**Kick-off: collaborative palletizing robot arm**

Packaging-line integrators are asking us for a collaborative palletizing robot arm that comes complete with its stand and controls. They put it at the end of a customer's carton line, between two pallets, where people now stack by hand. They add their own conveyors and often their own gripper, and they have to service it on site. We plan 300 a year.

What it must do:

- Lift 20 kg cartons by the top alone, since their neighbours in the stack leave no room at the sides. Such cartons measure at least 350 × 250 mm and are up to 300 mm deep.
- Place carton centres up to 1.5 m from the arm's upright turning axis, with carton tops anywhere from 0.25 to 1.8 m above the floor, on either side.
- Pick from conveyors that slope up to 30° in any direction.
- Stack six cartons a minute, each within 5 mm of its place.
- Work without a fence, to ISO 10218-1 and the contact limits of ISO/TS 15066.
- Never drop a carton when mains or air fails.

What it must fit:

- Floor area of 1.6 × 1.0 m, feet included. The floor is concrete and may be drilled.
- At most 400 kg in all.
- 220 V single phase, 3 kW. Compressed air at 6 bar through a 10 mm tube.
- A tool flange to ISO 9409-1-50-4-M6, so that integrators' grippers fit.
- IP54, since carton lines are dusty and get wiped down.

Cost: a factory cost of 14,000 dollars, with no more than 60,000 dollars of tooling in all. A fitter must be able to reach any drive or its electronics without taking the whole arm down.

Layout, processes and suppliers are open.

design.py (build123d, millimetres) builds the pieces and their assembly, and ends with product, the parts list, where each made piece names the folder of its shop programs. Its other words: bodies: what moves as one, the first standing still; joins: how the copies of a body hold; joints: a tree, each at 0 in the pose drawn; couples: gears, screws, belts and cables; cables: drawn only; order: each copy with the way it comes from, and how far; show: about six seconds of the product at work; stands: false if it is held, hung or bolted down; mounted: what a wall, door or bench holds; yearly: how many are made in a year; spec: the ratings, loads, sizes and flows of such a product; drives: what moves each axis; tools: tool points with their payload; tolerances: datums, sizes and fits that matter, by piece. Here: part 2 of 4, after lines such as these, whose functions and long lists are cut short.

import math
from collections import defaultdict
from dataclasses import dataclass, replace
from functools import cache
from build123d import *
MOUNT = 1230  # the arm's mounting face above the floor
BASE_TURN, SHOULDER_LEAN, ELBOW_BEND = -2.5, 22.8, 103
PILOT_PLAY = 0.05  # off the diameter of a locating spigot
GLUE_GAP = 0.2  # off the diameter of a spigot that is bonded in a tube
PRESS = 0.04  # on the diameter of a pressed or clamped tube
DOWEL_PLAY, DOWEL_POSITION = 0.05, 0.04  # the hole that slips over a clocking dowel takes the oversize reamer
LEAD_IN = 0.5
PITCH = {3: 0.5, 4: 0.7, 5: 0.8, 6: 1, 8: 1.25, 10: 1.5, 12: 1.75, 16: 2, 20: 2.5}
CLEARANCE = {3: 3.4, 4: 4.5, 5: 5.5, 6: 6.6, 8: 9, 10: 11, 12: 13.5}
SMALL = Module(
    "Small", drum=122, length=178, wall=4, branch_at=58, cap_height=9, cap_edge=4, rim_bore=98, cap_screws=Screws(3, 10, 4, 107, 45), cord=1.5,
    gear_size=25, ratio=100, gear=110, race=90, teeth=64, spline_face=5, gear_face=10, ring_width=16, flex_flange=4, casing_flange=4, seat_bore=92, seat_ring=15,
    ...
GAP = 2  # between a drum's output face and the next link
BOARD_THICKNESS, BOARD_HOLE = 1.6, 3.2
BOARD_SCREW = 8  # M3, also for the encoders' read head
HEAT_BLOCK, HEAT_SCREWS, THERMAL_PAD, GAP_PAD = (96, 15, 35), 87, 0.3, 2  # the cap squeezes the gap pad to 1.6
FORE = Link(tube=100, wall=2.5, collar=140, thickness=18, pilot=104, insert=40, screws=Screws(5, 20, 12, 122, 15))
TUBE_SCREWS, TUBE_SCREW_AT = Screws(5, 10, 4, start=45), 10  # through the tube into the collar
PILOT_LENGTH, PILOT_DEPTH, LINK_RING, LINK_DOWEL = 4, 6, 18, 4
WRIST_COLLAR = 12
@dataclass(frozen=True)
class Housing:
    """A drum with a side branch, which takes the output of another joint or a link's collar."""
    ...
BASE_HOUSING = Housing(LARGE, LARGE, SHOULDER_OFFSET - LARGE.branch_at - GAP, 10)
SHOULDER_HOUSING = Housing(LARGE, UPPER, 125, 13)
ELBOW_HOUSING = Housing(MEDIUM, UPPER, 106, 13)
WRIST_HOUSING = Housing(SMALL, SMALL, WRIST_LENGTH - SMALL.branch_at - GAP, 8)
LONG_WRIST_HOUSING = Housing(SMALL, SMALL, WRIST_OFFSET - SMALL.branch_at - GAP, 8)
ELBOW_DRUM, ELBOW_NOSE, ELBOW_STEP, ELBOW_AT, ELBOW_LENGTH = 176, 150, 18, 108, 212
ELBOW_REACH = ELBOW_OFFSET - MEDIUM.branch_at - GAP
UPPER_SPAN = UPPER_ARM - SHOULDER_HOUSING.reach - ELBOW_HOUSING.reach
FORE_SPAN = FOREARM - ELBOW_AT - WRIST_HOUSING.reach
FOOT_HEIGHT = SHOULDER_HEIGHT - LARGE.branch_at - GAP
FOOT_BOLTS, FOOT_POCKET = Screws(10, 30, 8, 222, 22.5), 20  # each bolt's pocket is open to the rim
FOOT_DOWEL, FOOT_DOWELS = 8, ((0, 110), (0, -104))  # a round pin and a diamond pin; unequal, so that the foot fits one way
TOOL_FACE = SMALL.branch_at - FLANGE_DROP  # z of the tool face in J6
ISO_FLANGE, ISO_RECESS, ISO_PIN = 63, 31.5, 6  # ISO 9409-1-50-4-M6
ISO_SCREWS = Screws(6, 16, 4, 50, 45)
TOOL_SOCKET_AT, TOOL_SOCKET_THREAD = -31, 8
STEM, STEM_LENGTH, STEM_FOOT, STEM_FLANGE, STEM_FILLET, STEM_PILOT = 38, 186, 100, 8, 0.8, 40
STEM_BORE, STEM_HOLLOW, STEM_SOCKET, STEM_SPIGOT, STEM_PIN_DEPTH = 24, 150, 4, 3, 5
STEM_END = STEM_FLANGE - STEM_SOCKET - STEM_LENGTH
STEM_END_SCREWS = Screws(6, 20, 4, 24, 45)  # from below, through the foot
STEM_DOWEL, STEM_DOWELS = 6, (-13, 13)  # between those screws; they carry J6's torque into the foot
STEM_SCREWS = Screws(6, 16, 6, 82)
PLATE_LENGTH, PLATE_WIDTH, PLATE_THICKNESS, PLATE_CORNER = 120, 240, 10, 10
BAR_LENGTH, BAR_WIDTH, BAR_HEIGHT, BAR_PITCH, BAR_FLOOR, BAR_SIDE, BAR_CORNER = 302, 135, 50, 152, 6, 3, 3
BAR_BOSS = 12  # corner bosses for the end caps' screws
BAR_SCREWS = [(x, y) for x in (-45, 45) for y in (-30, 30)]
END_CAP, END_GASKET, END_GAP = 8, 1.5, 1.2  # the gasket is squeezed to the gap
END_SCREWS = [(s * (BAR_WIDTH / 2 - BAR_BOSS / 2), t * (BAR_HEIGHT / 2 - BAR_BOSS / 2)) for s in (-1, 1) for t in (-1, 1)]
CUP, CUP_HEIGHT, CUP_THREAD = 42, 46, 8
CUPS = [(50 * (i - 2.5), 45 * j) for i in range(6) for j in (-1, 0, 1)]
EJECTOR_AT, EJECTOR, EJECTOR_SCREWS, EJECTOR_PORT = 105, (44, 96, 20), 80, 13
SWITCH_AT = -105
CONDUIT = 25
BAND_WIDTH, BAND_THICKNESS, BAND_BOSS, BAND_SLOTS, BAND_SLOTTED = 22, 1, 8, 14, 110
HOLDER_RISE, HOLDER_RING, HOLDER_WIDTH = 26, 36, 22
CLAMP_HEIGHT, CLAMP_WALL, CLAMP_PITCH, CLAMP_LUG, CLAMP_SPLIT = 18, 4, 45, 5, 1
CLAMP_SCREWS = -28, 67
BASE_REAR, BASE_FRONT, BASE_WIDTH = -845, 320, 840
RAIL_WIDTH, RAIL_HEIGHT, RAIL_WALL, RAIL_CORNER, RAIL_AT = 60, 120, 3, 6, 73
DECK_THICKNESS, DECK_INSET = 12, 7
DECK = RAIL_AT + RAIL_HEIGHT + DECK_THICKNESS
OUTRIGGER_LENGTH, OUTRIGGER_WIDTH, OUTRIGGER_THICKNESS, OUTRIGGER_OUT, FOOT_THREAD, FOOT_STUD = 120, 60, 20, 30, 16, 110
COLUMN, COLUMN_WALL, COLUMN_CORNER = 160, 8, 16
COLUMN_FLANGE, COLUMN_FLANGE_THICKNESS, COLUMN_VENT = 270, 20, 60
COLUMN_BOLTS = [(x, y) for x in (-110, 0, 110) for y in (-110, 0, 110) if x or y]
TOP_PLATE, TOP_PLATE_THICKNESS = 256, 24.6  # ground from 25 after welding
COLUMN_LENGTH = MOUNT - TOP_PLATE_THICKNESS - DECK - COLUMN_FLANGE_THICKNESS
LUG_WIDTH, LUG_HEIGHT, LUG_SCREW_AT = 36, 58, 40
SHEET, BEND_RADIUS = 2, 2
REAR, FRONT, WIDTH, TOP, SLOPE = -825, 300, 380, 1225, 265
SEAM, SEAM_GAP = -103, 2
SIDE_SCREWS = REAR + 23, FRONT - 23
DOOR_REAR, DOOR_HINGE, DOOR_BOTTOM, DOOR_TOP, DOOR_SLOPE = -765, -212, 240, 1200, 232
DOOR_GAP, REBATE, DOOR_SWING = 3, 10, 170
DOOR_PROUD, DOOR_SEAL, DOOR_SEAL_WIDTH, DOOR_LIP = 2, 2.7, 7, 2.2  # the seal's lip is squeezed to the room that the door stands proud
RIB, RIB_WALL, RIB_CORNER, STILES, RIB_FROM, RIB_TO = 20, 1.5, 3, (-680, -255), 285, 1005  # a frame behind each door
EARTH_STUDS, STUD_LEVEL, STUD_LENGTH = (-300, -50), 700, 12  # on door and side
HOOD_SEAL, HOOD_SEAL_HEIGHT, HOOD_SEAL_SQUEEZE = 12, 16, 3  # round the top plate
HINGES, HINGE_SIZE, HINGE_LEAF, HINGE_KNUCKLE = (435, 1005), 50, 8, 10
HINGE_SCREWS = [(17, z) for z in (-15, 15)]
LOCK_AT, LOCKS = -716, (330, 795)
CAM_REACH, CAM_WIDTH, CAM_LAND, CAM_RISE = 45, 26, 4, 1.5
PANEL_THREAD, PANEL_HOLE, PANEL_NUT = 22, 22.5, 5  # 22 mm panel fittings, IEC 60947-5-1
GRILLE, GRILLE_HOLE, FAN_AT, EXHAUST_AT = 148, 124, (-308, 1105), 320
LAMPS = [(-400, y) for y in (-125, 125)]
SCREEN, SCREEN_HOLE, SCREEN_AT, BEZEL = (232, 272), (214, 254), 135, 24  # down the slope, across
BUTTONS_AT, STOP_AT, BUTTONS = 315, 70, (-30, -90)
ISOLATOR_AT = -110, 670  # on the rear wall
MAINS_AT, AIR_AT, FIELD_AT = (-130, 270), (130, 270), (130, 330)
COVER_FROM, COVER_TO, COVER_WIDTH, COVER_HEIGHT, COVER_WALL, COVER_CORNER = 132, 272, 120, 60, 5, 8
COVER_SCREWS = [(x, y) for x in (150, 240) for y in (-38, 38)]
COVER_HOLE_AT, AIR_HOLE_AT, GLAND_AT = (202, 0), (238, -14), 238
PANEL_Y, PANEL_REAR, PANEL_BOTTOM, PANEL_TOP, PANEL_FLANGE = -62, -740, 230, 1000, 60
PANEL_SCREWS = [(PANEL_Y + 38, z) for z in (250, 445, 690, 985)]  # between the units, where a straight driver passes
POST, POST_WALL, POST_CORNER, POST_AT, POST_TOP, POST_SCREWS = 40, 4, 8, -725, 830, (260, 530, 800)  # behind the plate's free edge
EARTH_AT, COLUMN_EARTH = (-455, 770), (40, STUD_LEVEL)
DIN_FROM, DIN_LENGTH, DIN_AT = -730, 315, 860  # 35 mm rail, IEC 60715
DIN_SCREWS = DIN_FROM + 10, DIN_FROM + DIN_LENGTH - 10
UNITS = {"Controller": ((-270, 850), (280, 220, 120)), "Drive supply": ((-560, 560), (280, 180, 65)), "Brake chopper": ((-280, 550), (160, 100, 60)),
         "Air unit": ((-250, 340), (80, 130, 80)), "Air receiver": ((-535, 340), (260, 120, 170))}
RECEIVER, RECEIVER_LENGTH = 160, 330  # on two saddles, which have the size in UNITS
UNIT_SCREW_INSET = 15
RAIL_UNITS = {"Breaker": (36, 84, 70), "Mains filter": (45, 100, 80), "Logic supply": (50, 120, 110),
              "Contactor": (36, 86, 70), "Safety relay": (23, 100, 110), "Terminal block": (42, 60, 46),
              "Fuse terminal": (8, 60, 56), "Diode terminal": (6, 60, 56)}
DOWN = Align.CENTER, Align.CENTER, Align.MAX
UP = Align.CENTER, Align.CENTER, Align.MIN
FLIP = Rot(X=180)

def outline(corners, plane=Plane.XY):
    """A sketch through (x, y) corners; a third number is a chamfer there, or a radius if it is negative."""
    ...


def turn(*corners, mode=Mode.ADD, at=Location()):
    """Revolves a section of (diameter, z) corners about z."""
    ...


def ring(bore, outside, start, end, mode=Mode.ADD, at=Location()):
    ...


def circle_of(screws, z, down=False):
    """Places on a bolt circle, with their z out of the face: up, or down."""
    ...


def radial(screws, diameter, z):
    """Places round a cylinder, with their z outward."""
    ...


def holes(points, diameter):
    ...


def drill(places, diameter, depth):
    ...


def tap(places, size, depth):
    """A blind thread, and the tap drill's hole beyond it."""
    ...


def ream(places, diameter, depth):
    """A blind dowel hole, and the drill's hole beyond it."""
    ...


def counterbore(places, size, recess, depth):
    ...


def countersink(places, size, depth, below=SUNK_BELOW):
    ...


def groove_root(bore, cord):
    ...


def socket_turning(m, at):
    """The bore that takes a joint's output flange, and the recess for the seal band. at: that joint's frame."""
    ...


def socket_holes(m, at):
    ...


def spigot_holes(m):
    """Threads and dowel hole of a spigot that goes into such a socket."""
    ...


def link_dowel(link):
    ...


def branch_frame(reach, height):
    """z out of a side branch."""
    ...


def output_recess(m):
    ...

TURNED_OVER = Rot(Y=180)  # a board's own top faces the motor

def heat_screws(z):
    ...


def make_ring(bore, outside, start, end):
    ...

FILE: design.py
@cache
def make_nut(size, flats, height, crown=0):
    with BuildPart() as nut:
        with BuildSketch():
            RegularPolygon(flats / 2, 6, major_radius=False)
            Circle(size / 2, mode=Mode.SUBTRACT)
        extrude(amount=height)
        if crown:
            turn((size, height), (0.94 * flats, height), (0.8 * flats, height + crown), (size, height + crown))
    return nut.part


@cache
def make_dowel(diameter):
    with BuildPart() as dowel:
        turn((0, 0), (diameter, 0, diameter / 10), (diameter, dowel_length(diameter), diameter / 10), (0, dowel_length(diameter)))
    return dowel.part


@cache
def make_diamond_pin(diameter, shank, play=0):
    """Above its round shank it bears on two narrow lands, at +x and -x; play comes off their diameter."""
    with BuildPart() as pin:
        add(make_dowel(diameter))
        if play:
            ring(diameter - play, 2 * diameter, shank, dowel_length(diameter), Mode.SUBTRACT)
        for side in (-1, 1):
            relief = outline([(x * diameter, side * y * diameter) for x, y in ((-0.6, 0.02), (0, 0.35), (0.6, 0.02), (0.6, 1), (-0.6, 1))], Plane.XY.offset(shank))
            extrude(relief, dowel_length(diameter) - shank, dir=(0, 0, 1), mode=Mode.SUBTRACT)
    return pin.part


def dowel_length(diameter):
    return max(2 * diameter, 6)


# ================================================================ links
def tube_screw_places(diameter, z):
    return radial(TUBE_SCREWS, diameter, z + TUBE_SCREW_AT)


def tube_insert(link, z):
    """Corners of a collar's spigot in its tube, which starts at z."""
    spigot = link.seat - GLUE_GAP
    return (spigot, z), (spigot, z + link.insert, 1), (insert_bore(link), z + link.insert, 1)


def insert_bore(link):
    return link.tube - 2 * link.wall - 12


@cache
def make_collar(link):
    pilot, screws = link.pilot - PILOT_PLAY, link.screws
    with BuildPart() as collar:
        turn((insert_bore(link), -PILOT_LENGTH, 1), (pilot, -PILOT_LENGTH, LEAD_IN), (pilot, 0), (link.collar, 0, LEAD_IN), (link.collar, link.thickness, -3), *tube_insert(link, link.thickness))
        counterbore(circle_of(screws, link.thickness), screws.size, link.thickness - collar_screw_face(link), link.thickness)
        ream([link_dowel(link) * FLIP], LINK_DOWEL, LINK_DOWEL)
        drill(tube_screw_places(link.seat, link.thickness), TUBE_SCREWS.size, 9)
    return collar.part


def collar_screw_face(link):
    return link.screws.length - 1.5 * link.screws.size - 1


@cache
def make_wrist_collar():
    """In the frame of the socket on J4's housing."""
    m, top = SMALL, WRIST_COLLAR - GAP
    end, bore = -GAP - m.spigot_length, output_recess(m)
    with BuildPart() as collar:
        turn((bore, end, 1), (m.spigot - PILOT_PLAY, end, 1), (m.spigot - PILOT_PLAY, -GAP), (m.neck + 6, -GAP, LEAD_IN), (m.neck + 6, top, -3), *tube_insert(FORE, top),
             (insert_bore(FORE), top - 4, -2), (bore, top - 8))
        spigot_holes(m)
        drill(tube_screw_places(FORE.seat, top), TUBE_SCREWS.size, 9)
    return collar.part


@cache
def make_link_tube(link, length):
    bore, depth = link.tube - 2 * link.wall, link.insert + 1
    with BuildPart() as tube:
        turn((link.seat, 0, LEAD_IN), (link.tube, 0), (link.tube, length), (link.seat, length, LEAD_IN), (link.seat, length - depth), (bore, length - depth - 1), (bore, depth + 1), (link.seat, depth))
        for z in (0, length - 2 * TUBE_SCREW_AT):
            drill(tube_screw_places(link.tube, z), CLEARANCE[TUBE_SCREWS.size], link.wall + 1)
    return tube.part


# ================================================================ tool
@cache
def make_tool_flange():
    m, neck_end = SMALL, -44
    with BuildPart() as flange:
        turn((ISO_RECESS, TOOL_FACE, LEAD_IN), (ISO_FLANGE, TOOL_FACE, LEAD_IN), (ISO_FLANGE, TOOL_FACE + 9), (72, TOOL_FACE + 9, 1), (72, TOOL_FACE + 18), (92, TOOL_FACE + 34), (92, TOOL_FACE + 38),
             (98, TOOL_FACE + 38, 1), (98, neck_end), (m.neck, neck_end, 1), (m.neck, -GAP), (m.spigot - 2, -GAP), (m.spigot - 2, neck_end), (52, TOOL_FACE + 20), (24, TOOL_FACE + 20),
             (24, TOOL_FACE + 6), (ISO_RECESS, TOOL_FACE + 6))
        socket_turning(m, Location())
        socket_holes(m, Location())
        tap(circle_of(ISO_SCREWS, TOOL_FACE, down=True), ISO_SCREWS.size, 10)
        ream([Pos(ISO_SCREWS.circle / 2, 0, TOOL_FACE) * FLIP], ISO_PIN, ISO_PIN + 2)
        drill([tool_socket_place()], TOOL_SOCKET_THREAD, 11)
    return flange.part


def tool_socket_place():
    return Rot(Z=180) * branch_frame(SMALL.neck / 2, TOOL_SOCKET_AT)


@cache
def make_stem():
    """Head and shank in one piece, since the whole load's moment passes between them. z from the tool face."""
    pilot = ISO_RECESS - PILOT_PLAY
    with BuildPart() as stem:
        turn((STEM_BORE, 5), (pilot, 5, LEAD_IN), (pilot, 0), (ISO_FLANGE, 0, LEAD_IN), (ISO_FLANGE, -STEM_FLANGE, LEAD_IN), (STEM, -STEM_FLANGE, -STEM_FILLET),
             (STEM, STEM_END, LEAD_IN), (0, STEM_END), (0, -STEM_HOLLOW), (STEM_BORE, -STEM_HOLLOW))
        drill(circle_of(ISO_SCREWS, 0), CLEARANCE[ISO_SCREWS.size], STEM_FLANGE)
        ream([Pos(ISO_SCREWS.circle / 2, 0, 0)], ISO_PIN, STEM_PIN_DEPTH)
        tap(circle_of(STEM_END_SCREWS, STEM_END, down=True), STEM_END_SCREWS.size, STEM_END_SCREWS.length - STEM_SPIGOT - STEM_FLANGE + STEM_SOCKET + 1.5)
        ream([Pos(x, 0, STEM_END) * FLIP for x in STEM_DOWELS], STEM_DOWEL, STEM_DOWEL)
    return stem.part


@cache
def make_stem_foot():
    """z from the tool plate."""
    pilot, socket, floor = STEM_PILOT - PILOT_PLAY, STEM + PILOT_PLAY, STEM_FLANGE - STEM_SOCKET
    with BuildPart() as foot:
        turn((0, -STEM_SPIGOT), (pilot, -STEM_SPIGOT, LEAD_IN), (pilot, 0), (STEM_FOOT, 0, LEAD_IN), (STEM_FOOT, STEM_FLANGE, LEAD_IN), (socket, STEM_FLANGE, 0.3), (socket, floor), (0, floor))
        drill(circle_of(STEM_END_SCREWS, floor), CLEARANCE[STEM_END_SCREWS.size], floor + STEM_SPIGOT)
        drill([Pos(x, 0, floor) for x in STEM_DOWELS], STEM_DOWEL + DOWEL_PLAY, floor + STEM_SPIGOT)
        drill(circle_of(STEM_SCREWS, STEM_FLANGE), CLEARANCE[STEM_SCREWS.size], STEM_FLANGE)
    return foot.part


@cache
def make_tool_plate():
    with BuildPart() as plate:
        with BuildSketch():
            RectangleRounded(PLATE_LENGTH, PLATE_WIDTH, PLATE_CORNER)
            Circle(STEM_PILOT / 2, mode=Mode.SUBTRACT)
        extrude(amount=PLATE_THICKNESS)
        drill(circle_of(STEM_SCREWS, PLATE_THICKNESS), STEM_SCREWS.size, PLATE_THICKNESS)
        drill([Pos(x, y + side * BAR_PITCH / 2, PLATE_THICKNESS) for x, y in BAR_SCREWS for side in (-1, 1)], CLEARANCE[6], PLATE_THICKNESS)
    return plate.part


def bar_chamber():
    """Corners of the suction bar's hollow, across and high."""
    y, z, boss_y, boss_z = BAR_WIDTH / 2 - BAR_SIDE, BAR_HEIGHT / 2 - BAR_FLOOR, BAR_WIDTH / 2 - BAR_BOSS, BAR_HEIGHT / 2 - BAR_BOSS
    quarter = [(y, boss_z - 2), (y - 2, boss_z), (boss_y + 2, boss_z), (boss_y, boss_z + 2), (boss_y, z - 2), (boss_y - 2, z)]
    half = quarter + [(-a, b) for a, b in reversed(quarter)]
    return half + [(-a, -b) for a, b in half]


@cache
def make_suction_bar():
    top = BAR_HEIGHT / 2
    with BuildPart() as bar:
        with BuildSketch(Plane.YZ):
            RectangleRounded(BAR_WIDTH, BAR_HEIGHT, BAR_CORNER)
            Polygon(*bar_chamber(), align=None, mode=Mode.SUBTRACT)
        extrude(amount=BAR_LENGTH / 2, both=True)
        drill([Pos(x, y, -top) * FLIP for x, y in CUPS], CUP_THREAD, BAR_FLOOR)
        drill([Pos(x, y, top) for x, y in BAR_SCREWS], 6, BAR_FLOOR)
        drill([Pos(EJECTOR_AT, side * EJECTOR_SCREWS / 2, top) for side in (-1, 1)], 5, BAR_FLOOR)
        drill([Pos(EJECTOR_AT, 0, top)], EJECTOR_PORT, BAR_FLOOR)
        drill([Pos(SWITCH_AT, 0, top)], CUP_THREAD, BAR_FLOOR)
        tap([end * Pos(*at) for end in bar_ends() for at in END_SCREWS], 4, 9)
    return bar.part


def bar_ends():
    return [Rot(Z=angle) * Plane.YZ.offset(BAR_LENGTH / 2).location for angle in (0, 180)]


@cache
def make_end_cap():
    with BuildPart() as cap:
        with BuildSketch():
            RectangleRounded(BAR_WIDTH, BAR_HEIGHT, BAR_CORNER)
        extrude(amount=END_CAP)
        countersink([Pos(*at, END_CAP) for at in END_SCREWS], 4, END_CAP, below=0)
    return cap.part


@cache
def make_end_gasket():
    with BuildPart() as gasket:
        with BuildSketch():
            RectangleRounded(BAR_WIDTH, BAR_HEIGHT, BAR_CORNER)
            with Locations(*END_SCREWS):
                Circle(CLEARANCE[4] / 2, mode=Mode.SUBTRACT)
        extrude(amount=END_GASKET)
    return gasket.part


@cache
def make_suction_cup():
    """Two and a half bellows on a threaded nipple with a flow valve, which shuts while the cup is uncovered."""
    waist, fold = 26, 6.5
    bellows = [(CUP - 2 if k % 2 else waist, -7 - k * fold) for k in range(5)] + [(CUP, -CUP_HEIGHT + 1), (CUP, -CUP_HEIGHT)]
    with BuildPart() as cup:
        turn((4, BAR_FLOOR), (CUP_THREAD, BAR_FLOOR), (CUP_THREAD, 0), (waist, 0), *bellows, *[(d - 5, z) for d, z in reversed(bellows)], (4, -7))
    return cup.part


@cache
def make_ejector():
    # nozzles, valves and face seal are not drawn
    length, width, height = EJECTOR
    with BuildPart() as ejector:
        Box(length, width, height, align=UP)
        fillet(ejector.edges().filter_by(Axis.Z), 4)
        ring(0, 14, -1, 12, at=branch_frame(-length / 2, height / 2) * FLIP)  # 6 mm push-in fitting
        drill([Pos(0, side * EJECTOR_SCREWS / 2, height) for side in (-1, 1)], CLEARANCE[5], height)
        drill([FLIP], EJECTOR_PORT, height / 2)
        drill([branch_frame(length / 2, height / 2)], 8, length + 12)  # nozzle and exhaust
    return ejector.part


@cache
def make_fitting(thread, shank, head, height, bore=0):
    """A round fitting with a threaded shank under its head."""
    with BuildPart() as fitting:
        turn((bore, -shank), (thread, -shank, LEAD_IN), (thread, 0), (head, 0), (head, height, 1), (bore, height))
    return fitting.part


# ================================================================ conduit holders
@cache
def make_band(tube, worm_at):
    """Worm-drive band with an M6 boss, which points along x; its slots run on both sides of the worm."""
    outside, worm = tube / 2 + BAND_THICKNESS, Rot(Z=worm_at) * Pos(tube / 2 + 6, 0)
    with BuildPart() as band:
        ring(0, 2 * outside, -BAND_WIDTH / 2, BAND_WIDTH / 2)
        with PolarLocations(tube / 2, BAND_SLOTS, worm_at - BAND_SLOTTED / 2, BAND_SLOTTED, endpoint=True):
            Box(6, 3, BAND_WIDTH / 2, mode=Mode.SUBTRACT)
        with Locations((outside + BAND_BOSS, 0)):
            Box(BAND_BOSS + 3, 16, 16, align=(Align.MAX, Align.CENTER, Align.CENTER))
        with Locations(worm * Pos(X=-3.5)):
            Box(7, 20, 14)
        ring(0, 10, -12, 12, at=worm * Rot(X=90))
        with BuildSketch(Plane(worm * Rot(X=90)).offset(12)):
            RegularPolygon(3.5, 6, major_radius=False)
        extrude(amount=6)
        ring(0, tube, -BAND_WIDTH / 2, BAND_WIDTH / 2, Mode.SUBTRACT)
        drill([branch_frame(outside + BAND_BOSS, 0)], 6, BAND_BOSS)
    return band.part


HOLDER_SEAT = 6


@cache
def make_conduit_holder():
    """Stands on a band's boss, along x; the conduit runs along z."""
    with BuildPart() as holder:
        with BuildSketch():
            with Locations((-3, 0)):
                Rectangle(HOLDER_RISE, 24, align=(Align.MIN, Align.CENTER))
            with Locations((HOLDER_RISE, 0)):
                Circle(HOLDER_RING / 2)
                Circle(CONDUIT / 2 + 0.5, mode=Mode.SUBTRACT)
            Rectangle(6, 16.4, align=(Align.MAX, Align.CENTER), mode=Mode.SUBTRACT)  # straddles the boss
        extrude(amount=HOLDER_WIDTH / 2, both=True)
        top = HOLDER_RISE + HOLDER_RING / 2
        counterbore([branch_frame(top, 0)], 6, top - HOLDER_SEAT, top)
    return holder.part


@cache
def make_stem_clamp():
    """One half; two of them close round the stem and the conduit's end."""
    first, last = CLAMP_SCREWS
    with BuildPart() as clamp:
        with BuildSketch():
            with Locations(((first + last) / 2, 0)):
                Rectangle(last - first + 10, 2 * CLAMP_LUG)
            for x, grip in ((0, STEM), (CLAMP_PITCH, CONDUIT)):
                with Locations((x, 0)):
                    Circle(grip / 2 + CLAMP_WALL)
            for x, grip in ((0, STEM), (CLAMP_PITCH, CONDUIT)):
                with Locations((x, 0)):
                    Circle((grip - PRESS) / 2, mode=Mode.SUBTRACT)
            split(bisect_by=Plane.ZX.offset(CLAMP_SPLIT / 2))
        extrude(amount=CLAMP_HEIGHT / 2, both=True)
        for way in ((0, 0, 1), (0, 0, -1), (1, 0, 0), (-1, 0, 0)):  # 1 degree of draft
            side = max(Vector(way).dot(corner) for corner in (Vector(first - 5, 0, -CLAMP_HEIGHT / 2), Vector(last + 5, 0, CLAMP_HEIGHT / 2)))
            split(bisect_by=Plane(Vector(way) * side, z_dir=Vector(way) + Vector(0, math.tan(math.radians(1)), 0)), keep=Keep.BOTTOM)
        drill([Pos(x, CLAMP_LUG) * Rot(X=-90) for x in CLAMP_SCREWS], CLEARANCE[4], CLAMP_LUG)
    return clamp.part


# ================================================================ base and pedestal
def box_section(width, height, wall, corner):
    with BuildSketch(Plane.YZ) as section:
        RectangleRounded(width, height, corner)
        RectangleRounded(width - 2 * wall, height - 2 * wall, corner - wall, mode=Mode.SUBTRACT)
    return section.sketch


@cache
def make_base_tube(length, mitred):
    """Along x; a mitred one has its long side at +y."""
    with BuildPart() as tube:
        extrude(box_section(RAIL_WIDTH, RAIL_HEIGHT, RAIL_WALL, RAIL_CORNER), length / 2, both=True)
        for side in (-1, 1) if mitred else ():
            split(bisect_by=Plane((side * length / 2, RAIL_WIDTH / 2, 0), z_dir=(-side, 1, 0)))
    return tube.part


@cache
def make_deck():
    with BuildPart() as deck:
        with BuildSketch():
            with Locations(((BASE_REAR + BASE_FRONT) / 2, 0)):
                RectangleRounded(BASE_FRONT - BASE_REAR - 2 * DECK_INSET, BASE_WIDTH - 2 * DECK_INSET, 8)
        extrude(amount=DECK_THICKNESS)
        drill([Pos(*at, DECK_THICKNESS) for at in COLUMN_BOLTS], 12, DECK_THICKNESS)
    return deck.part


@cache
def make_outrigger():
    """About its levelling foot; it reaches under the frame along x."""
    with BuildPart() as outrigger:
        with BuildSketch():
            with Locations((OUTRIGGER_LENGTH / 2 - OUTRIGGER_WIDTH / 2, 0)):
                RectangleRounded(OUTRIGGER_LENGTH, OUTRIGGER_WIDTH, 15)
        extrude(amount=OUTRIGGER_THICKNESS)
        drill([Pos(Z=OUTRIGGER_THICKNESS)], FOOT_THREAD, OUTRIGGER_THICKNESS)
    return outrigger.part


@cache
def make_levelling_foot():
    with BuildPart() as foot:
        with BuildSketch():
            with Locations((-20, 0)):
                SlotOverall(120, 80)
            holes([(-55, 0)], 14)  # for a floor anchor M12
        extrude(amount=8)
        turn((0, 8), (50, 8), (FOOT_THREAD, 20), (FOOT_THREAD, FOOT_STUD, 1), (0, FOOT_STUD))
    return foot.part


@cache
def make_cabinet_lug():
    with BuildPart() as lug:
        extrude(outline([(-LUG_WIDTH / 2, 0), (LUG_WIDTH / 2, 0), (LUG_WIDTH / 2, LUG_HEIGHT, -8), (-LUG_WIDTH / 2, LUG_HEIGHT, -8)]), DECK_THICKNESS)
        drill([Pos(0, LUG_SCREW_AT, DECK_THICKNESS)], 8, DECK_THICKNESS)
    return lug.part


@cache
def make_column():
    """Along x from its lower end; the electrical plate is screwed to its +z face."""
    with BuildPart() as column:
        extrude(box_section(COLUMN, COLUMN, COLUMN_WALL, COLUMN_CORNER), COLUMN_LENGTH)
        drill([Pos(z - DECK - COLUMN_FLANGE_THICKNESS, y, COLUMN / 2) for y, z in (*PANEL_SCREWS, COLUMN_EARTH)], 6, COLUMN_WALL)
    return column.part


@cache
def make_plate_post():
    """Along x from its lower end; the electrical plate is screwed to its +y face."""
    with BuildPart() as post:
        extrude(box_section(POST, POST, POST_WALL, POST_CORNER), POST_TOP - DECK)
        drill([Pos(z - DECK, POST / 2) * Rot(X=-90) for z in POST_SCREWS], 5, POST_WALL)
    return post.part


@cache
def make_column_flange():
    with BuildPart() as flange:
        with BuildSketch():
            RectangleRounded(COLUMN_FLANGE, COLUMN_FLANGE, 20)
            Circle(COLUMN_VENT / 2, mode=Mode.SUBTRACT)
        extrude(amount=COLUMN_FLANGE_THICKNESS)
        drill([Pos(*at, COLUMN_FLANGE_THICKNESS) for at in COLUMN_BOLTS], CLEARANCE[12], COLUMN_FLANGE_THICKNESS)
    return flange.part


@cache
def make_top_plate():
    with BuildPart() as plate:
        with BuildSketch():
            Circle(TOP_PLATE / 2)
            Circle(COLUMN_VENT / 2, mode=Mode.SUBTRACT)
        extrude(amount=TOP_PLATE_THICKNESS)
        drill(circle_of(FOOT_BOLTS, TOP_PLATE_THICKNESS), FOOT_BOLTS.size, TOP_PLATE_THICKNESS)
        ream([Pos(*at, TOP_PLATE_THICKNESS) for at in FOOT_DOWELS], FOOT_DOWEL, FOOT_DOWEL)
    return plate.part


# ================================================================ cabinet
# Upright sheets are drawn flat: their x is the cabinet's, their y its height.
def door_corners(grow):
    rear, hinge, bottom, top = DOOR_REAR - grow, DOOR_HINGE + grow, DOOR_BOTTOM - grow, DOOR_TOP + grow
    slope, radius = DOOR_SLOPE + grow * (2 - math.sqrt(2)), -max(6 + grow, 4)
    return [(rear, bottom, radius), (hinge, bottom, radius), (hinge, top, radius), (rear + slope, top, radius), (rear, top - slope, radius)]


def hinge_holes(side):
    """side: 1 for the fixed leaves, -1 for those on the door."""
    return [(DOOR_HINGE + side * x, height + z) for height in HINGES for x, z in HINGE_SCREWS]


@cache
def make_control_side():
    edge, corner = SEAM - SEAM_GAP / 2, -BEND_RADIUS - SHEET
    with BuildPart() as side:
        with BuildSketch():
            add(outline([(REAR, DECK), (edge, DECK), (edge, TOP), (REAR + SLOPE, TOP, corner), (REAR, TOP - SLOPE, corner)]))
            add(outline(door_corners(DOOR_GAP / 2)), mode=Mode.SUBTRACT)
            holes(hinge_holes(1), CLEARANCE[5])
            holes([(SIDE_SCREWS[0], DECK + LUG_SCREW_AT)], CLEARANCE[10])
        extrude(amount=SHEET)
    return side.part


@cache
def make_column_side():
    edge = SEAM + SEAM_GAP / 2
    with BuildPart() as side:
        with BuildSketch():
            add(outline([(edge, DECK), (FRONT, DECK), (FRONT, TOP), (edge, TOP)]))
            holes([(SIDE_SCREWS[1], DECK + LUG_SCREW_AT)], CLEARANCE[10])
        extrude(amount=SHEET)
    return side.part


@cache
def make_door_frame():
    """Spot-welded behind the sides: it backs their seam and is the door's rebate."""
    (rear, bottom, _), _, (_, top, _), (knee, _, _), (_, shoulder, _) = door_corners(15)
    with BuildPart() as frame:
        with BuildSketch():
            add(outline([(rear, bottom + 5, -4), (SEAM + 20, bottom + 5, -4), (SEAM + 20, top, -4), (knee, top, -4), (rear, shoulder, -4)]))
            add(outline(door_corners(-REBATE)), mode=Mode.SUBTRACT)
            holes(hinge_holes(1), CLEARANCE[5])
        extrude(amount=SHEET)
    return frame.part


@cache
def make_door(with_fan):
    with BuildPart() as door:
        with BuildSketch():
            add(outline(door_corners(-DOOR_GAP / 2)))
            holes(hinge_holes(-1), CLEARANCE[5])
            holes([(LOCK_AT, z) for z in LOCKS], PANEL_HOLE)
            if with_fan:
                with Locations(FAN_AT):
                    RectangleRounded(GRILLE_HOLE, GRILLE_HOLE, 2, mode=Mode.SUBTRACT)
        extrude(amount=SHEET)
    return door.part


@cache
def make_door_rib(length):
    with BuildPart() as rib:
        extrude(box_section(RIB, RIB, RIB_WALL, RIB_CORNER), length)
    return rib.part


@cache
def make_door_seal(side):
    """A strip on the door with a narrow lip, which stands toward the frame on that side."""
    inner, middle = 0.5 - REBATE, 0.5 - REBATE + DOOR_SEAL_WIDTH / 2
    with BuildPart() as seal:
        for start, end, height in ((inner, inner + DOOR_SEAL_WIDTH, DOOR_PROUD - 0.2), (middle - DOOR_LIP / 2, middle + DOOR_LIP / 2, DOOR_SEAL)):
            with BuildSketch():
                add(outline(door_corners(end)))
                add(outline(door_corners(start)), mode=Mode.SUBTRACT)
            extrude(amount=side * height)
    return seal.part


def make_hood_seal():
    bore = TOP_PLATE - 2 * HOOD_SEAL_SQUEEZE
    return make_ring(bore, bore + 2 * HOOD_SEAL, -HOOD_SEAL_HEIGHT, 0)


@cache
def make_weld_stud():
    """ISO 13918 PT, M5."""
    with BuildPart() as stud:
        turn((0, 0), (6.5, 0), (6.5, 1), (5, 1), (5, STUD_LENGTH, 0.4), (0, STUD_LENGTH))
    return stud.part


@cache
def make_front_panel():
    with BuildPart() as panel:
        with BuildSketch():
            Rectangle(WIDTH - 2 * SHEET, TOP - SHEET - DECK, align=(Align.CENTER, Align.MIN))
        extrude(amount=SHEET)
    return panel.part


HOOD_PATH = (FRONT, TOP), (REAR + SLOPE, TOP), (REAR, TOP - SLOPE), (REAR, DECK)
PANEL_PATH = (PANEL_REAR, PANEL_Y), (-COLUMN / 2, PANEL_Y), (-COLUMN / 2, PANEL_Y + PANEL_FLANGE)


def bent_strip(path, plane):
    """The section of a sheet whose outside follows path, bending to the left."""
    points = [Vector(*point) for point in path]
    lefts = [(b - a).normalized().rotate(Axis.Z, 90) for a, b in zip(points, points[1:])]
    shifts = [lefts[0], *[(p + q) / (1 + p.dot(q)) for p, q in zip(lefts, lefts[1:])], lefts[-1]]
    inside = [point + shift * SHEET for point, shift in zip(points, shifts)]
    rounded = lambda line, radius: [(p.X, p.Y, -radius) if 0 < k < len(line) - 1 else (p.X, p.Y) for k, p in enumerate(line)]
    return outline(rounded(points, BEND_RADIUS + SHEET) + rounded(inside, BEND_RADIUS)[::-1], plane)


def on_top(x, y):
    return Pos(x, y, TOP)


def on_slope(down, y):
    return Pos(REAR + SLOPE, y, TOP) * Rot(Y=-45) * Pos(X=-down)


def on_rear(y, z):
    return Pos(REAR, y, z) * Rot(Y=-90)


@cache
def make_hood():
    with BuildPart() as hood:
        extrude(bent_strip(HOOD_PATH, Plane.XZ), WIDTH / 2 - SHEET, both=True)
        drill([on_top(0, 0)], TOP_PLATE + 6, SHEET)
        drill([on_top(*at) for at in COVER_SCREWS], CLEARANCE[5], SHEET)
        drill([*[on_top(*at) for at in (*LAMPS, COVER_HOLE_AT, AIR_HOLE_AT)], *[on_slope(BUTTONS_AT, y) for y in (STOP_AT, *BUTTONS)],
               *[on_rear(*at) for at in (ISOLATOR_AT, MAINS_AT, AIR_AT, FIELD_AT)]], PANEL_HOLE, SHEET)
        for place, size in ((on_slope(SCREEN_AT, 0), SCREEN_HOLE), (on_rear(0, EXHAUST_AT), (GRILLE_HOLE, GRILLE_HOLE))):
            with BuildSketch(Plane(place)):
                RectangleRounded(*size, 2)
            extrude(amount=-SHEET, mode=Mode.SUBTRACT)
    return hood.part


def unit_screws(name):
    _, (along, high, _) = UNITS[name]
    return [(s * (along / 2 - UNIT_SCREW_INSET), t * (high / 2 - UNIT_SCREW_INSET)) for s in (-1, 1) for t in (-1, 1)]


def on_panel(x, z):
    """z out of the electrical plate, y up."""
    return Plane((x, PANEL_Y + SHEET, z), x_dir=(-1, 0, 0), z_dir=(0, 1, 0)).location


@cache
def make_electrical_plate():
    with BuildPart() as plate:
        extrude(bent_strip(PANEL_PATH, Plane.XY.offset(PANEL_BOTTOM)), PANEL_TOP - PANEL_BOTTOM, dir=(0, 0, 1))
        drill([on_panel(*middle) * Pos(*at) for name, (middle, _) in UNITS.items() for at in unit_screws(name)], CLEARANCE[5], SHEET)
        drill([on_panel(*EARTH_AT), *[on_panel(x, DIN_AT) for x in DIN_SCREWS], *[on_panel(POST_AT, z) for z in POST_SCREWS]], CLEARANCE[5], SHEET)
        drill([Pos(-COLUMN / 2, y, z) * Rot(Y=90) for y, z in PANEL_SCREWS], CLEARANCE[6], SHEET)
    return plate.part


@cache
def make_plug_cover():
    """About the middle of its section, in the cabinet's x."""
    with BuildPart() as cover:
        extrude(Pos(X=COVER_FROM) * box_section(COVER_WIDTH, COVER_HEIGHT, COVER_WALL, COVER_CORNER), COVER_TO - COVER_FROM)
        drill([Pos(*at, -COVER_HEIGHT / 2) * FLIP for at in COVER_SCREWS], 5, COVER_WALL)
        drill([Pos(*at, -COVER_HEIGHT / 2) * FLIP for at in (COVER_HOLE_AT, AIR_HOLE_AT)], PANEL_HOLE, COVER_WALL)
        drill([Pos(GLAND_AT, -COVER_WIDTH / 2) * Rot(X=90)], PANEL_HOLE, COVER_WALL)
    return cover.part


# ================================================================ bought pieces of the cabinet
@cache
def make_cover_plug():
    # its oversize ribs, which press in the tube, are drawn flat
    with BuildPart() as plug:
        with BuildSketch(Plane.YZ):
            RectangleRounded(COVER_WIDTH, COVER_HEIGHT, COVER_CORNER)
        extrude(amount=4)
        extrude(box_section(COVER_WIDTH - 2 * COVER_WALL, COVER_HEIGHT - 2 * COVER_WALL, 2, COVER_CORNER - COVER_WALL), -14)
    return plug.part


GLAND_RISE = 19


@cache
def make_conduit_gland():
    """An elbow: the conduit leaves along x."""
    with BuildPart() as gland:
        turn((0, -12), (PANEL_THREAD, -12, LEAD_IN), (PANEL_THREAD, 0), (32, 0), (32, GLAND_RISE + 16, -8), (0, GLAND_RISE + 16))
        ring(0, 33, 0, 40, at=branch_frame(0, GLAND_RISE))
        drill([branch_frame(40, GLAND_RISE)], CONDUIT + 0.5, 24)
        drill([branch_frame(40, GLAND_RISE)], 18, 46)
        drill([Pos(Z=GLAND_RISE)], 17, GLAND_RISE + 12)
    return gland.part


@cache
def make_grommet(hole, bore, grip, lip):
    """For a hole through a wall from z = 0 to grip."""
    with BuildPart() as grommet:
        turn((bore, -lip), (hole + 2 * lip, -lip), (hole + 2 * lip, 0), (hole, 0), (hole, grip), (hole + 0.8 * lip, grip), (hole - lip / 2, grip + lip), (bore, grip + lip))
    return grommet.part


@cache
def make_lamp():
    with BuildPart() as lamp:
        turn((0, -22), (PANEL_THREAD, -22, LEAD_IN), (PANEL_THREAD, 0), (50, 0), (50, 16), (0, 16))
    return lamp.part


@cache
def make_lamp_dome():
    with BuildPart() as dome:
        turn((0, 16), (50, 16), (50, 40, -22), (0, 40))
    return dome.part


@cache
def make_stop_button():
    with BuildPart() as button:
        turn((0, -16), (PANEL_THREAD, -16, LEAD_IN), (PANEL_THREAD, 0), (30, 0), (30, 10), (20, 12), (20, 18), (40, 20), (40, 32, -7), (0, 32))
    return button.part


@cache
def make_isolator_handle():
    with BuildPart() as handle:
        Box(66, 66, 10, align=UP)
        fillet(handle.edges().filter_by(Axis.Z), 6)
        turn((0, -16), (PANEL_THREAD, -16, LEAD_IN), (PANEL_THREAD, 0), (54, 0), (54, 24, 2), (0, 24))
        Box(56, 12, 42, align=UP)
    return handle.part


@cache
def make_switch_block(side, depth):
    """Screws onto a 22 mm operator from behind."""
    with BuildPart() as block:
        Box(side, side, depth, align=UP)
        fillet(block.edges().filter_by(Axis.Z), 3)
        drill([FLIP], PANEL_THREAD, 18)
    return block.part

def snap_frame(length, width, depth):
    """The part of a panel unit that goes through its cut-out, with a barb at each side."""
    with BuildSketch() as inside:
        RectangleRounded(length - 0.6, width - 0.6, 2)
    extrude(inside.sketch, -depth)
    for side in (-1, 1):
        barb = [(side * (length / 2 - 1), -SHEET), (side * (length / 2 + 0.6), -SHEET), (side * (length / 2 - 1), -SHEET - 7)]
        extrude(outline(barb, Plane.XZ), width / 4, both=True)


@cache
def make_touchscreen():
    with BuildPart() as screen:
        with BuildSketch():
            RectangleRounded(*SCREEN, 6)
        extrude(amount=6)
        with BuildSketch(Plane.XY.offset(6)):
            Rectangle(SCREEN[0] - 2 * BEZEL, SCREEN[1] - 2 * BEZEL)
        extrude(amount=-2, mode=Mode.SUBTRACT)
        snap_frame(*SCREEN_HOLE, 36)
    return screen.part


@cache
def make_screen_glass():
    with BuildPart() as glass:
        with BuildSketch(Plane.XY.offset(4)):
            Rectangle(SCREEN[0] - 2 * BEZEL - 3, SCREEN[1] - 2 * BEZEL - 3)
        extrude(amount=1.5)
    return glass.part


@cache
def make_grille(depth):
    """A louvred filter grille; the deep one holds a fan."""
    with BuildPart() as grille:
        with BuildSketch():
            RectangleRounded(GRILLE, GRILLE, 5)
        extrude(amount=5)
        snap_frame(GRILLE_HOLE, GRILLE_HOLE, depth)
        with BuildSketch(Plane.XY.offset(5)):
            with GridLocations(10, 1, 13, 1):
                Rectangle(4.5, GRILLE - 18)
        extrude(amount=-4, mode=Mode.SUBTRACT)
        drill([Pos(Z=2)], GRILLE_HOLE - 8, depth + 2)
    return grille.part


def leaf_seat(side):
    return 0 if side > 0 else DOOR_PROUD


def leaf_threads(side):
    return [Pos(side * x, z, leaf_seat(side)) * FLIP for x, z in HINGE_SCREWS], 5, HINGE_LEAF - leaf_seat(side)


@cache
def make_hinge_leaf(side):
    """On the sheet, z outward, the pin along y. side: 1 for the fixed leaf with the pin, -1 for the door's."""
    pin = Pos(Z=HINGE_LEAF) * Rot(X=90)
    with BuildPart() as leaf:
        with Locations((side * 1.5, 0, leaf_seat(side))):
            Box(HINGE_SIZE / 2 - 1.5, HINGE_SIZE, HINGE_LEAF - leaf_seat(side), align=(Align.MIN if side > 0 else Align.MAX, Align.CENTER, Align.MIN))
        ring(0, HINGE_KNUCKLE, -HINGE_SIZE / 2, HINGE_SIZE / 2, at=pin)
        if side > 0:
            ring(5, HINGE_KNUCKLE + 1, -12.1, 12.1, Mode.SUBTRACT, pin)
        else:
            ring(0, 5.1, -12, 12, Mode.SUBTRACT, pin)
            ring(0, HINGE_KNUCKLE + 1, 12, HINGE_SIZE / 2, Mode.SUBTRACT, pin)
            ring(0, HINGE_KNUCKLE + 1, -HINGE_SIZE / 2, -12, Mode.SUBTRACT, pin)
        drill(*leaf_threads(side))
    return leaf.part


LOCK_DEPTH = 16


@cache
def make_lock_spindle():
    with BuildPart() as spindle:
        turn((0, 3), (15.9, 3), (15.9, 0), (11.9, 0), (11.9, -LOCK_DEPTH), (0, -LOCK_DEPTH))
        with Locations((0, 0, -LOCK_DEPTH)):
            Box(8, 8, 2.5, align=DOWN)
        with Locations((0, 0, 3)):
            Box(2, 12, 2, align=DOWN, mode=Mode.SUBTRACT)
        drill([Pos(Z=-LOCK_DEPTH - 2.5) * FLIP], 5, 10)
    return spindle.part


@cache
def make_lock_body():
    with BuildPart() as body:
        turn((12, -0.1), (16, -0.1), (16, 4), (28, 4, 1), (28, 0), (PANEL_THREAD, 0), (PANEL_THREAD, 0.1 - LOCK_DEPTH), (12, 0.1 - LOCK_DEPTH))
    return body.part


@cache
def make_lock_cam():
    """Cranked, so that its tip bears behind the door frame."""
    root, tip = -LOCK_DEPTH, -DOOR_PROUD - 2 * SHEET
    with BuildPart() as cam:
        extrude(outline([(9, root), (-18, root), (-30, tip), (-CAM_REACH, tip), (-CAM_REACH, tip - 3), (-31, tip - 3), (-19, root - 3), (9, root - 3)], Plane.XZ), CAM_WIDTH / 2, both=True)
        for side in (-1, 1):  # ramps of 8 degrees, which draw the door onto its seal
            ramp = outline([(side * CAM_LAND / 2, tip), (side * CAM_WIDTH / 2, tip), (side * CAM_WIDTH / 2, tip - CAM_RISE)], Plane.YZ.offset(-CAM_REACH))
            extrude(ramp, CAM_REACH - 28, dir=(1, 0, 0), mode=Mode.SUBTRACT)
        with Locations((0, 0, root)):
            Box(8, 8, 3, align=DOWN, mode=Mode.SUBTRACT)
    return cam.part


def unit_threads(name):
    return [Pos(*at) * FLIP for at in unit_screws(name)], 5, 10


@cache
def make_unit(name):
    # a bought unit's case and fixing threads only
    along, high, deep = UNITS[name][1]
    with BuildPart() as unit:
        Box(along, high, deep, align=UP)
        fillet(unit.edges().filter_by(Axis.Z), 3)
        with BuildSketch(Plane.XY.offset(deep)):
            with GridLocations(1, 12, 1, int(high / 20)):
                Rectangle(along * 0.6, 4)
        extrude(amount=-2, mode=Mode.SUBTRACT)
        drill(*unit_threads(name))
    return unit.part


RECEIVER_AXIS = UNITS["Air receiver"][1][2] - RECEIVER / 2


@cache
def make_air_receiver():
    along, high, _ = UNITS["Air receiver"][1]
    axis, end = branch_frame(0, RECEIVER_AXIS), RECEIVER_LENGTH / 2 - 12
    with BuildPart() as receiver:
        with GridLocations(along - 2 * UNIT_SCREW_INSET, 1, 2, 1):
            Box(2 * UNIT_SCREW_INSET, high, RECEIVER / 4, align=UP)
        turn((0, -end), (RECEIVER, -end, -30), (RECEIVER, end, -30), (0, end), at=axis)
        ring(0, 24, -RECEIVER_LENGTH / 2, RECEIVER_LENGTH / 2, at=axis)  # push-in fittings
        turn((0, 3 - end), (RECEIVER - 6, 3 - end, -27), (RECEIVER - 6, end - 3, -27), (0, end - 3), mode=Mode.SUBTRACT, at=axis)
        ring(0, 10, -RECEIVER_LENGTH / 2, RECEIVER_LENGTH / 2, Mode.SUBTRACT, axis)
        drill(*unit_threads("Air receiver"))
    return receiver.part


DIN_SECTION = [(-17.5, 7.5), (-17.5, 6.5), (-13.5, 6.5), (-13.5, 0), (13.5, 0), (13.5, 6.5), (17.5, 6.5), (17.5, 7.5), (12.5, 7.5), (12.5, 1), (-12.5, 1), (-12.5, 7.5)]


@cache
def make_din_rail():
    with BuildPart() as rail:
        extrude(outline(DIN_SECTION, Plane.YZ), DIN_LENGTH / 2, both=True)
        drill([Pos(x - DIN_FROM - DIN_LENGTH / 2, 0, 1) for x in DIN_SCREWS], CLEARANCE[5], 1)
    return rail.part


@cache
def make_rail_unit(name):
    # its spring clip, which grips both edges of the rail, is a plain slot
    along, high, deep = RAIL_UNITS[name]
    half = [(high / 2, 4), (high / 2, 0.7 * deep), (22, 0.7 * deep), (22, deep)]
    clip = [(17.5, 7.5), (17.5, 6.5), (15, 6.5), (15, 4)]
    with BuildPart() as unit:
        extrude(outline(clip + half + [(-y, z) for y, z in reversed(clip + half)], Plane.YZ), along / 2, both=True)
    return unit.part


# ================================================================ where everything goes, and in which order
places, pieces, bodies = defaultdict(list), {}, defaultdict(list, base=[])
joins, joints, couples, drives, cables = [], [], [], [], []

GREY, BLACK, WHITE, DARK = "#c3c7cb paint", "#26252a paint", "#e6e6e8 paint", "#1c1e21 paint"
ALUMINIUM, CASTING, STEEL, SHEET_STEEL = "aluminium 6061-T6", "aluminium A356", "mild steel S235", "steel DC01"


def made(name, material, finish, **more):
    pieces[name] = {"folder": name.lower().replace(" ", "_"), "material": material, "finish": finish, **more}
    return name


def bought(name, what, material=None, finish=None, grams=None, **more):
    given = {"material": material, "finish": finish, "grams": grams}
    pieces[name] = {"bought": what, **{key: value for key, value in given.items() if value}, **more}
    return name


def put(name, body, *at):
    """Places copies of a piece on a body, and gives their names."""
    first = len(places[name])
    places[name] += at
    copies = [f"{name}-{first + k + 1}" for k in range(len(at))]
    bodies[body] += copies
    return copies


def join(kind, copies, others):
    joins.extend([copy, other, kind] for copy in copies for other in others)


def point(frame, at=(0, 0, 0)):
    return [round(v, 4) for v in (frame * Pos(*at)).position]


def way(frame, along=(0, 0, 1)):
    return [round(v, 7) for v in ((frame * Pos(*along)).position - frame.position).normalized()]


def step(copies, frame, travel):
    """The copies come down the frame's z."""
    return {"put": copies, "from": way(frame), "travel": travel}


def group(name, steps, frame, travel):
    return [{"group": name, "steps": steps}, step(["@" + name], frame, travel)]


def threads(at, size, depth, male=False, pitch=None):
    return [{"male": male, "d": size, "pitch": pitch or PITCH[size], "from": point(place), "to": point(place, (0, 0, -depth))} for place in at]


SCREW_KINDS = {"ISO4762": "Cap screw", "ISO7380": "Button screw", "ISO10642": "Countersunk screw"}


def screw(body, at, size, length, standard="ISO4762"):
    """Places screws, and gives their steps: one for all that go in the same way."""
    name = bought(f"{SCREW_KINDS[standard]} M{size}x{length}, thread lock", f"{standard} M{size}x{length}")
    steps = {}
    for copy, place in zip(put(name, body, *at), at):
        steps.setdefault(tuple(round(v, 3) for v in way(place)), step([], place, length + 2))["put"].append(copy)
    return list(steps.values())


def screw_ring(body, frame, screws, z, down=False):
    return screw(body, [frame * place for place in circle_of(screws, z, down)], screws.size, screws.length)


def singly(steps, travel=60):
    """Screws in tight places go in one by one."""
    return [{**one, "put": [copy], "travel": travel} for one in steps for copy in one["put"]]


def dowel(body, at, diameter, host, diamond=None, play=0):
    """A pin that is pressed into its host, and stands out along z. diamond: its name, if it is a diamond pin; play comes off its head."""
    length, head = dowel_length(diameter), f", shank m6, head {diameter - play:g}" if play else ""
    name = bought(diamond, f"diamond locating pin {diameter} x {length}{head}, hardened", "steel", "steel") if diamond else bought(f"Dowel {diameter}x{length}", f"ISO2338 {diameter}x{length}")
    pin = put(name, body, at * Pos(Z=-diameter))
    join("press", pin, host)
    return step(pin, at, length)


def o_ring(name, body, at, bore, cord):
    return {"put": put(bought(name, f"ORING {groove_root(bore, cord):g}x{cord:g}", "rubber NBR"), body, at), "in_place": "opened"}


def hinge(name, on, moves, frame, **more):
    joints.append({"name": name, "type": "hinge", "on": on, "moves": moves, "at": point(frame), "axis": way(frame), **more})


# ---------------------------------------------------------------- the chain of frames
@dataclass(frozen=True)
class Joint:
    """case: the frame of the drum, on body "on"; output: that of the output flange, on body "to"."""

    name: str
    housing_name: str
    housing: Housing
    case: Location
    output: Location
    on: str
    to: str

    module = property(lambda j: j.housing.module)


def socket_of(h):
    return branch_frame(h.reach + GAP, h.module.branch_at)


def face_of(h):
    return branch_frame(h.reach, h.module.branch_at)


FOOT = Pos(Z=MOUNT)
OUT_1 = FOOT * Pos(Z=FOOT_HEIGHT + GAP)
CASE_1 = OUT_1 * Rot(Z=90 + BASE_TURN)
OUT_2 = CASE_1 * socket_of(BASE_HOUSING)
CASE_2 = OUT_2 * Rot(Z=180 + SHOULDER_LEAN)
UPPER_ROOT = CASE_2 * face_of(SHOULDER_HOUSING)
UPPER_END = UPPER_ROOT * Pos(Z=UPPER_SPAN) * FLIP
CASE_3 = UPPER_END * face_of(ELBOW_HOUSING).inverse()
OUT_3 = CASE_3 * Rot(Z=180 + ELBOW_BEND)
ELBOW = OUT_3 * branch_frame(ELBOW_REACH + GAP, ELBOW_AT).inverse()
FORE_ROOT = ELBOW * FLIP
FORE_END = FORE_ROOT * Pos(Z=FORE_SPAN - GAP) * FLIP
CASE_4 = FORE_END * socket_of(WRIST_HOUSING).inverse()
OUT_4 = CASE_4 * Rot(Z=90 + SHOULDER_LEAN + ELBOW_BEND)
CASE_5 = OUT_4 * socket_of(LONG_WRIST_HOUSING).inverse()
OUT_5 = CASE_5 * Rot(Z=-90)
CASE_6 = OUT_5 * socket_of(WRIST_HOUSING).inverse()
OUT_6 = CASE_6 * Rot(Z=180 - BASE_TURN)
TOOL = OUT_6 * Pos(Z=TOOL_FACE)

J1 = Joint("base", "Base housing", BASE_HOUSING, CASE_1, OUT_1, "shoulder", "base")
J2 = Joint("shoulder", "Shoulder housing", SHOULDER_HOUSING, CASE_2, OUT_2, "upper arm", "shoulder")
J3 = Joint("elbow", "Elbow housing", ELBOW_HOUSING, CASE_3, OUT_3, "upper arm", "forearm")
J4 = Joint("wrist 1", "Wrist housing", WRIST_HOUSING, CASE_4, OUT_4, "forearm", "wrist 1")
J5 = Joint("wrist 2", "Long wrist housing", LONG_WRIST_HOUSING, CASE_5, OUT_5, "wrist 1", "wrist 2")
J6 = Joint("wrist 3", "Wrist housing", WRIST_HOUSING, CASE_6, OUT_6, "wrist 2", "tool")


# ---------------------------------------------------------------- a joint
def ball_bearing(b, inner_body, outer_body, *at):
    """Gives the copies of its inner ring and of its outer ring."""
    what = f"ball bearing {b.name}-{b.suffix}, {b.bore:g} x {b.outside:g} x {b.width:g}"
    return (put(bought(f"Bearing {b.name} inner ring", what, "bearing steel 100Cr6", "steel"), inner_body, *at),
            put(bought(f"Bearing {b.name} outer ring", what, "bearing steel 100Cr6", "steel", round(b.outside * b.width * b.bore / 600)), outer_body, *at))


def socket_place(m, use):
    """That socket's connector, and its place in the joint."""
    return next((kind, Pos(x, y, m.board_top) * Rot(Z=angle)) for name, kind, x, y, angle in m.board.sockets if name == use)


def plug_in(j, socket, use):
    kind, at = socket_place(j.module, use)
    plug = put(bought(f"{kind.name} plug", f"{kind.series} crimp plug, {kind.along * kind.rows} poles, keyed, with latch", "PA6 V0", "white plastic"), j.on, j.case * at)
    join("snap", plug, socket)
    return step(plug, j.case, 60)


def build_board(j):
    """Gives the sockets by their use, and the steps that fit the board."""
    m, case, sockets = j.module, j.case, {}
    board = put(made(m.board.name, "FR4", "green plastic"), j.on, case * Pos(Z=m.board_top) * TURNED_OVER)
    for use, kind, *_ in m.board.sockets:
        name = bought(f"{kind.name} socket", f"{kind.series} board header, {kind.along * kind.rows} poles, keyed", "PA6 V0", "black plastic")
        sockets[use] = put(name, j.on, case * socket_place(m, use)[1])
        join("solder", sockets[use], board)
    grommet = bought(f"Board grommet {m.board.bore:g}", f"grommet for a {m.board.bore:g} mm hole in {BOARD_THICKNESS} mm", "rubber EPDM", "black rubber")
    steps = [{"put": board}, step(sum(sockets.values(), []), case, 20), step(put(grommet, j.on, case * Pos(Z=m.board_at)), case * FLIP, 25)]
    if m.board.cooled:  # 21 W at the lasting current: through filled vias, pad, block and gap pad to the cap, 1 K/W from the board's back on
        seat = case * Pos(0, m.board.bridge_at, m.board_top)
        pad = put(bought("Thermal pad", f"insulating thermal pad {THERMAL_PAD} mm, 3 W/mK", "silicone", "#9a9d9f rubber"), j.on, seat)
        block = put(made("Heat block", ALUMINIUM, "aluminium"), j.on, seat * Pos(Z=THERMAL_PAD))
        gap_pad = put(bought("Thermal gap pad", f"soft self-adhesive thermal pad {GAP_PAD} mm, 3 W/mK", "silicone", "#6f8fb5 rubber"), j.on, seat * Pos(Z=THERMAL_PAD + HEAT_BLOCK[2]))
        join("glue", gap_pad, block)
        steps += [step(pad, case, 20), step(block, case, 20), *screw(j.on, [seat * at for at in heat_screws(-BOARD_THICKNESS)], 3, BOARD_SCREW), step(gap_pad, case, 10)]
    return sockets, group(j.name + " board", steps, case, 60) + screw_ring(j.on, case, replace(m.posts, length=BOARD_SCREW), m.board_top)


def harness_uses(j):
    """The sockets that the harnesses take: the elbow feeds the wrists through a fuse, and only a lead with 24 V and the CAN pair goes on to the tool."""
    tube = {J3.name: ["wrist power"], J6.name: []}.get(j.name, ["tube power"])
    return [*tube, "tube signal", "branch power", "branch signal"]
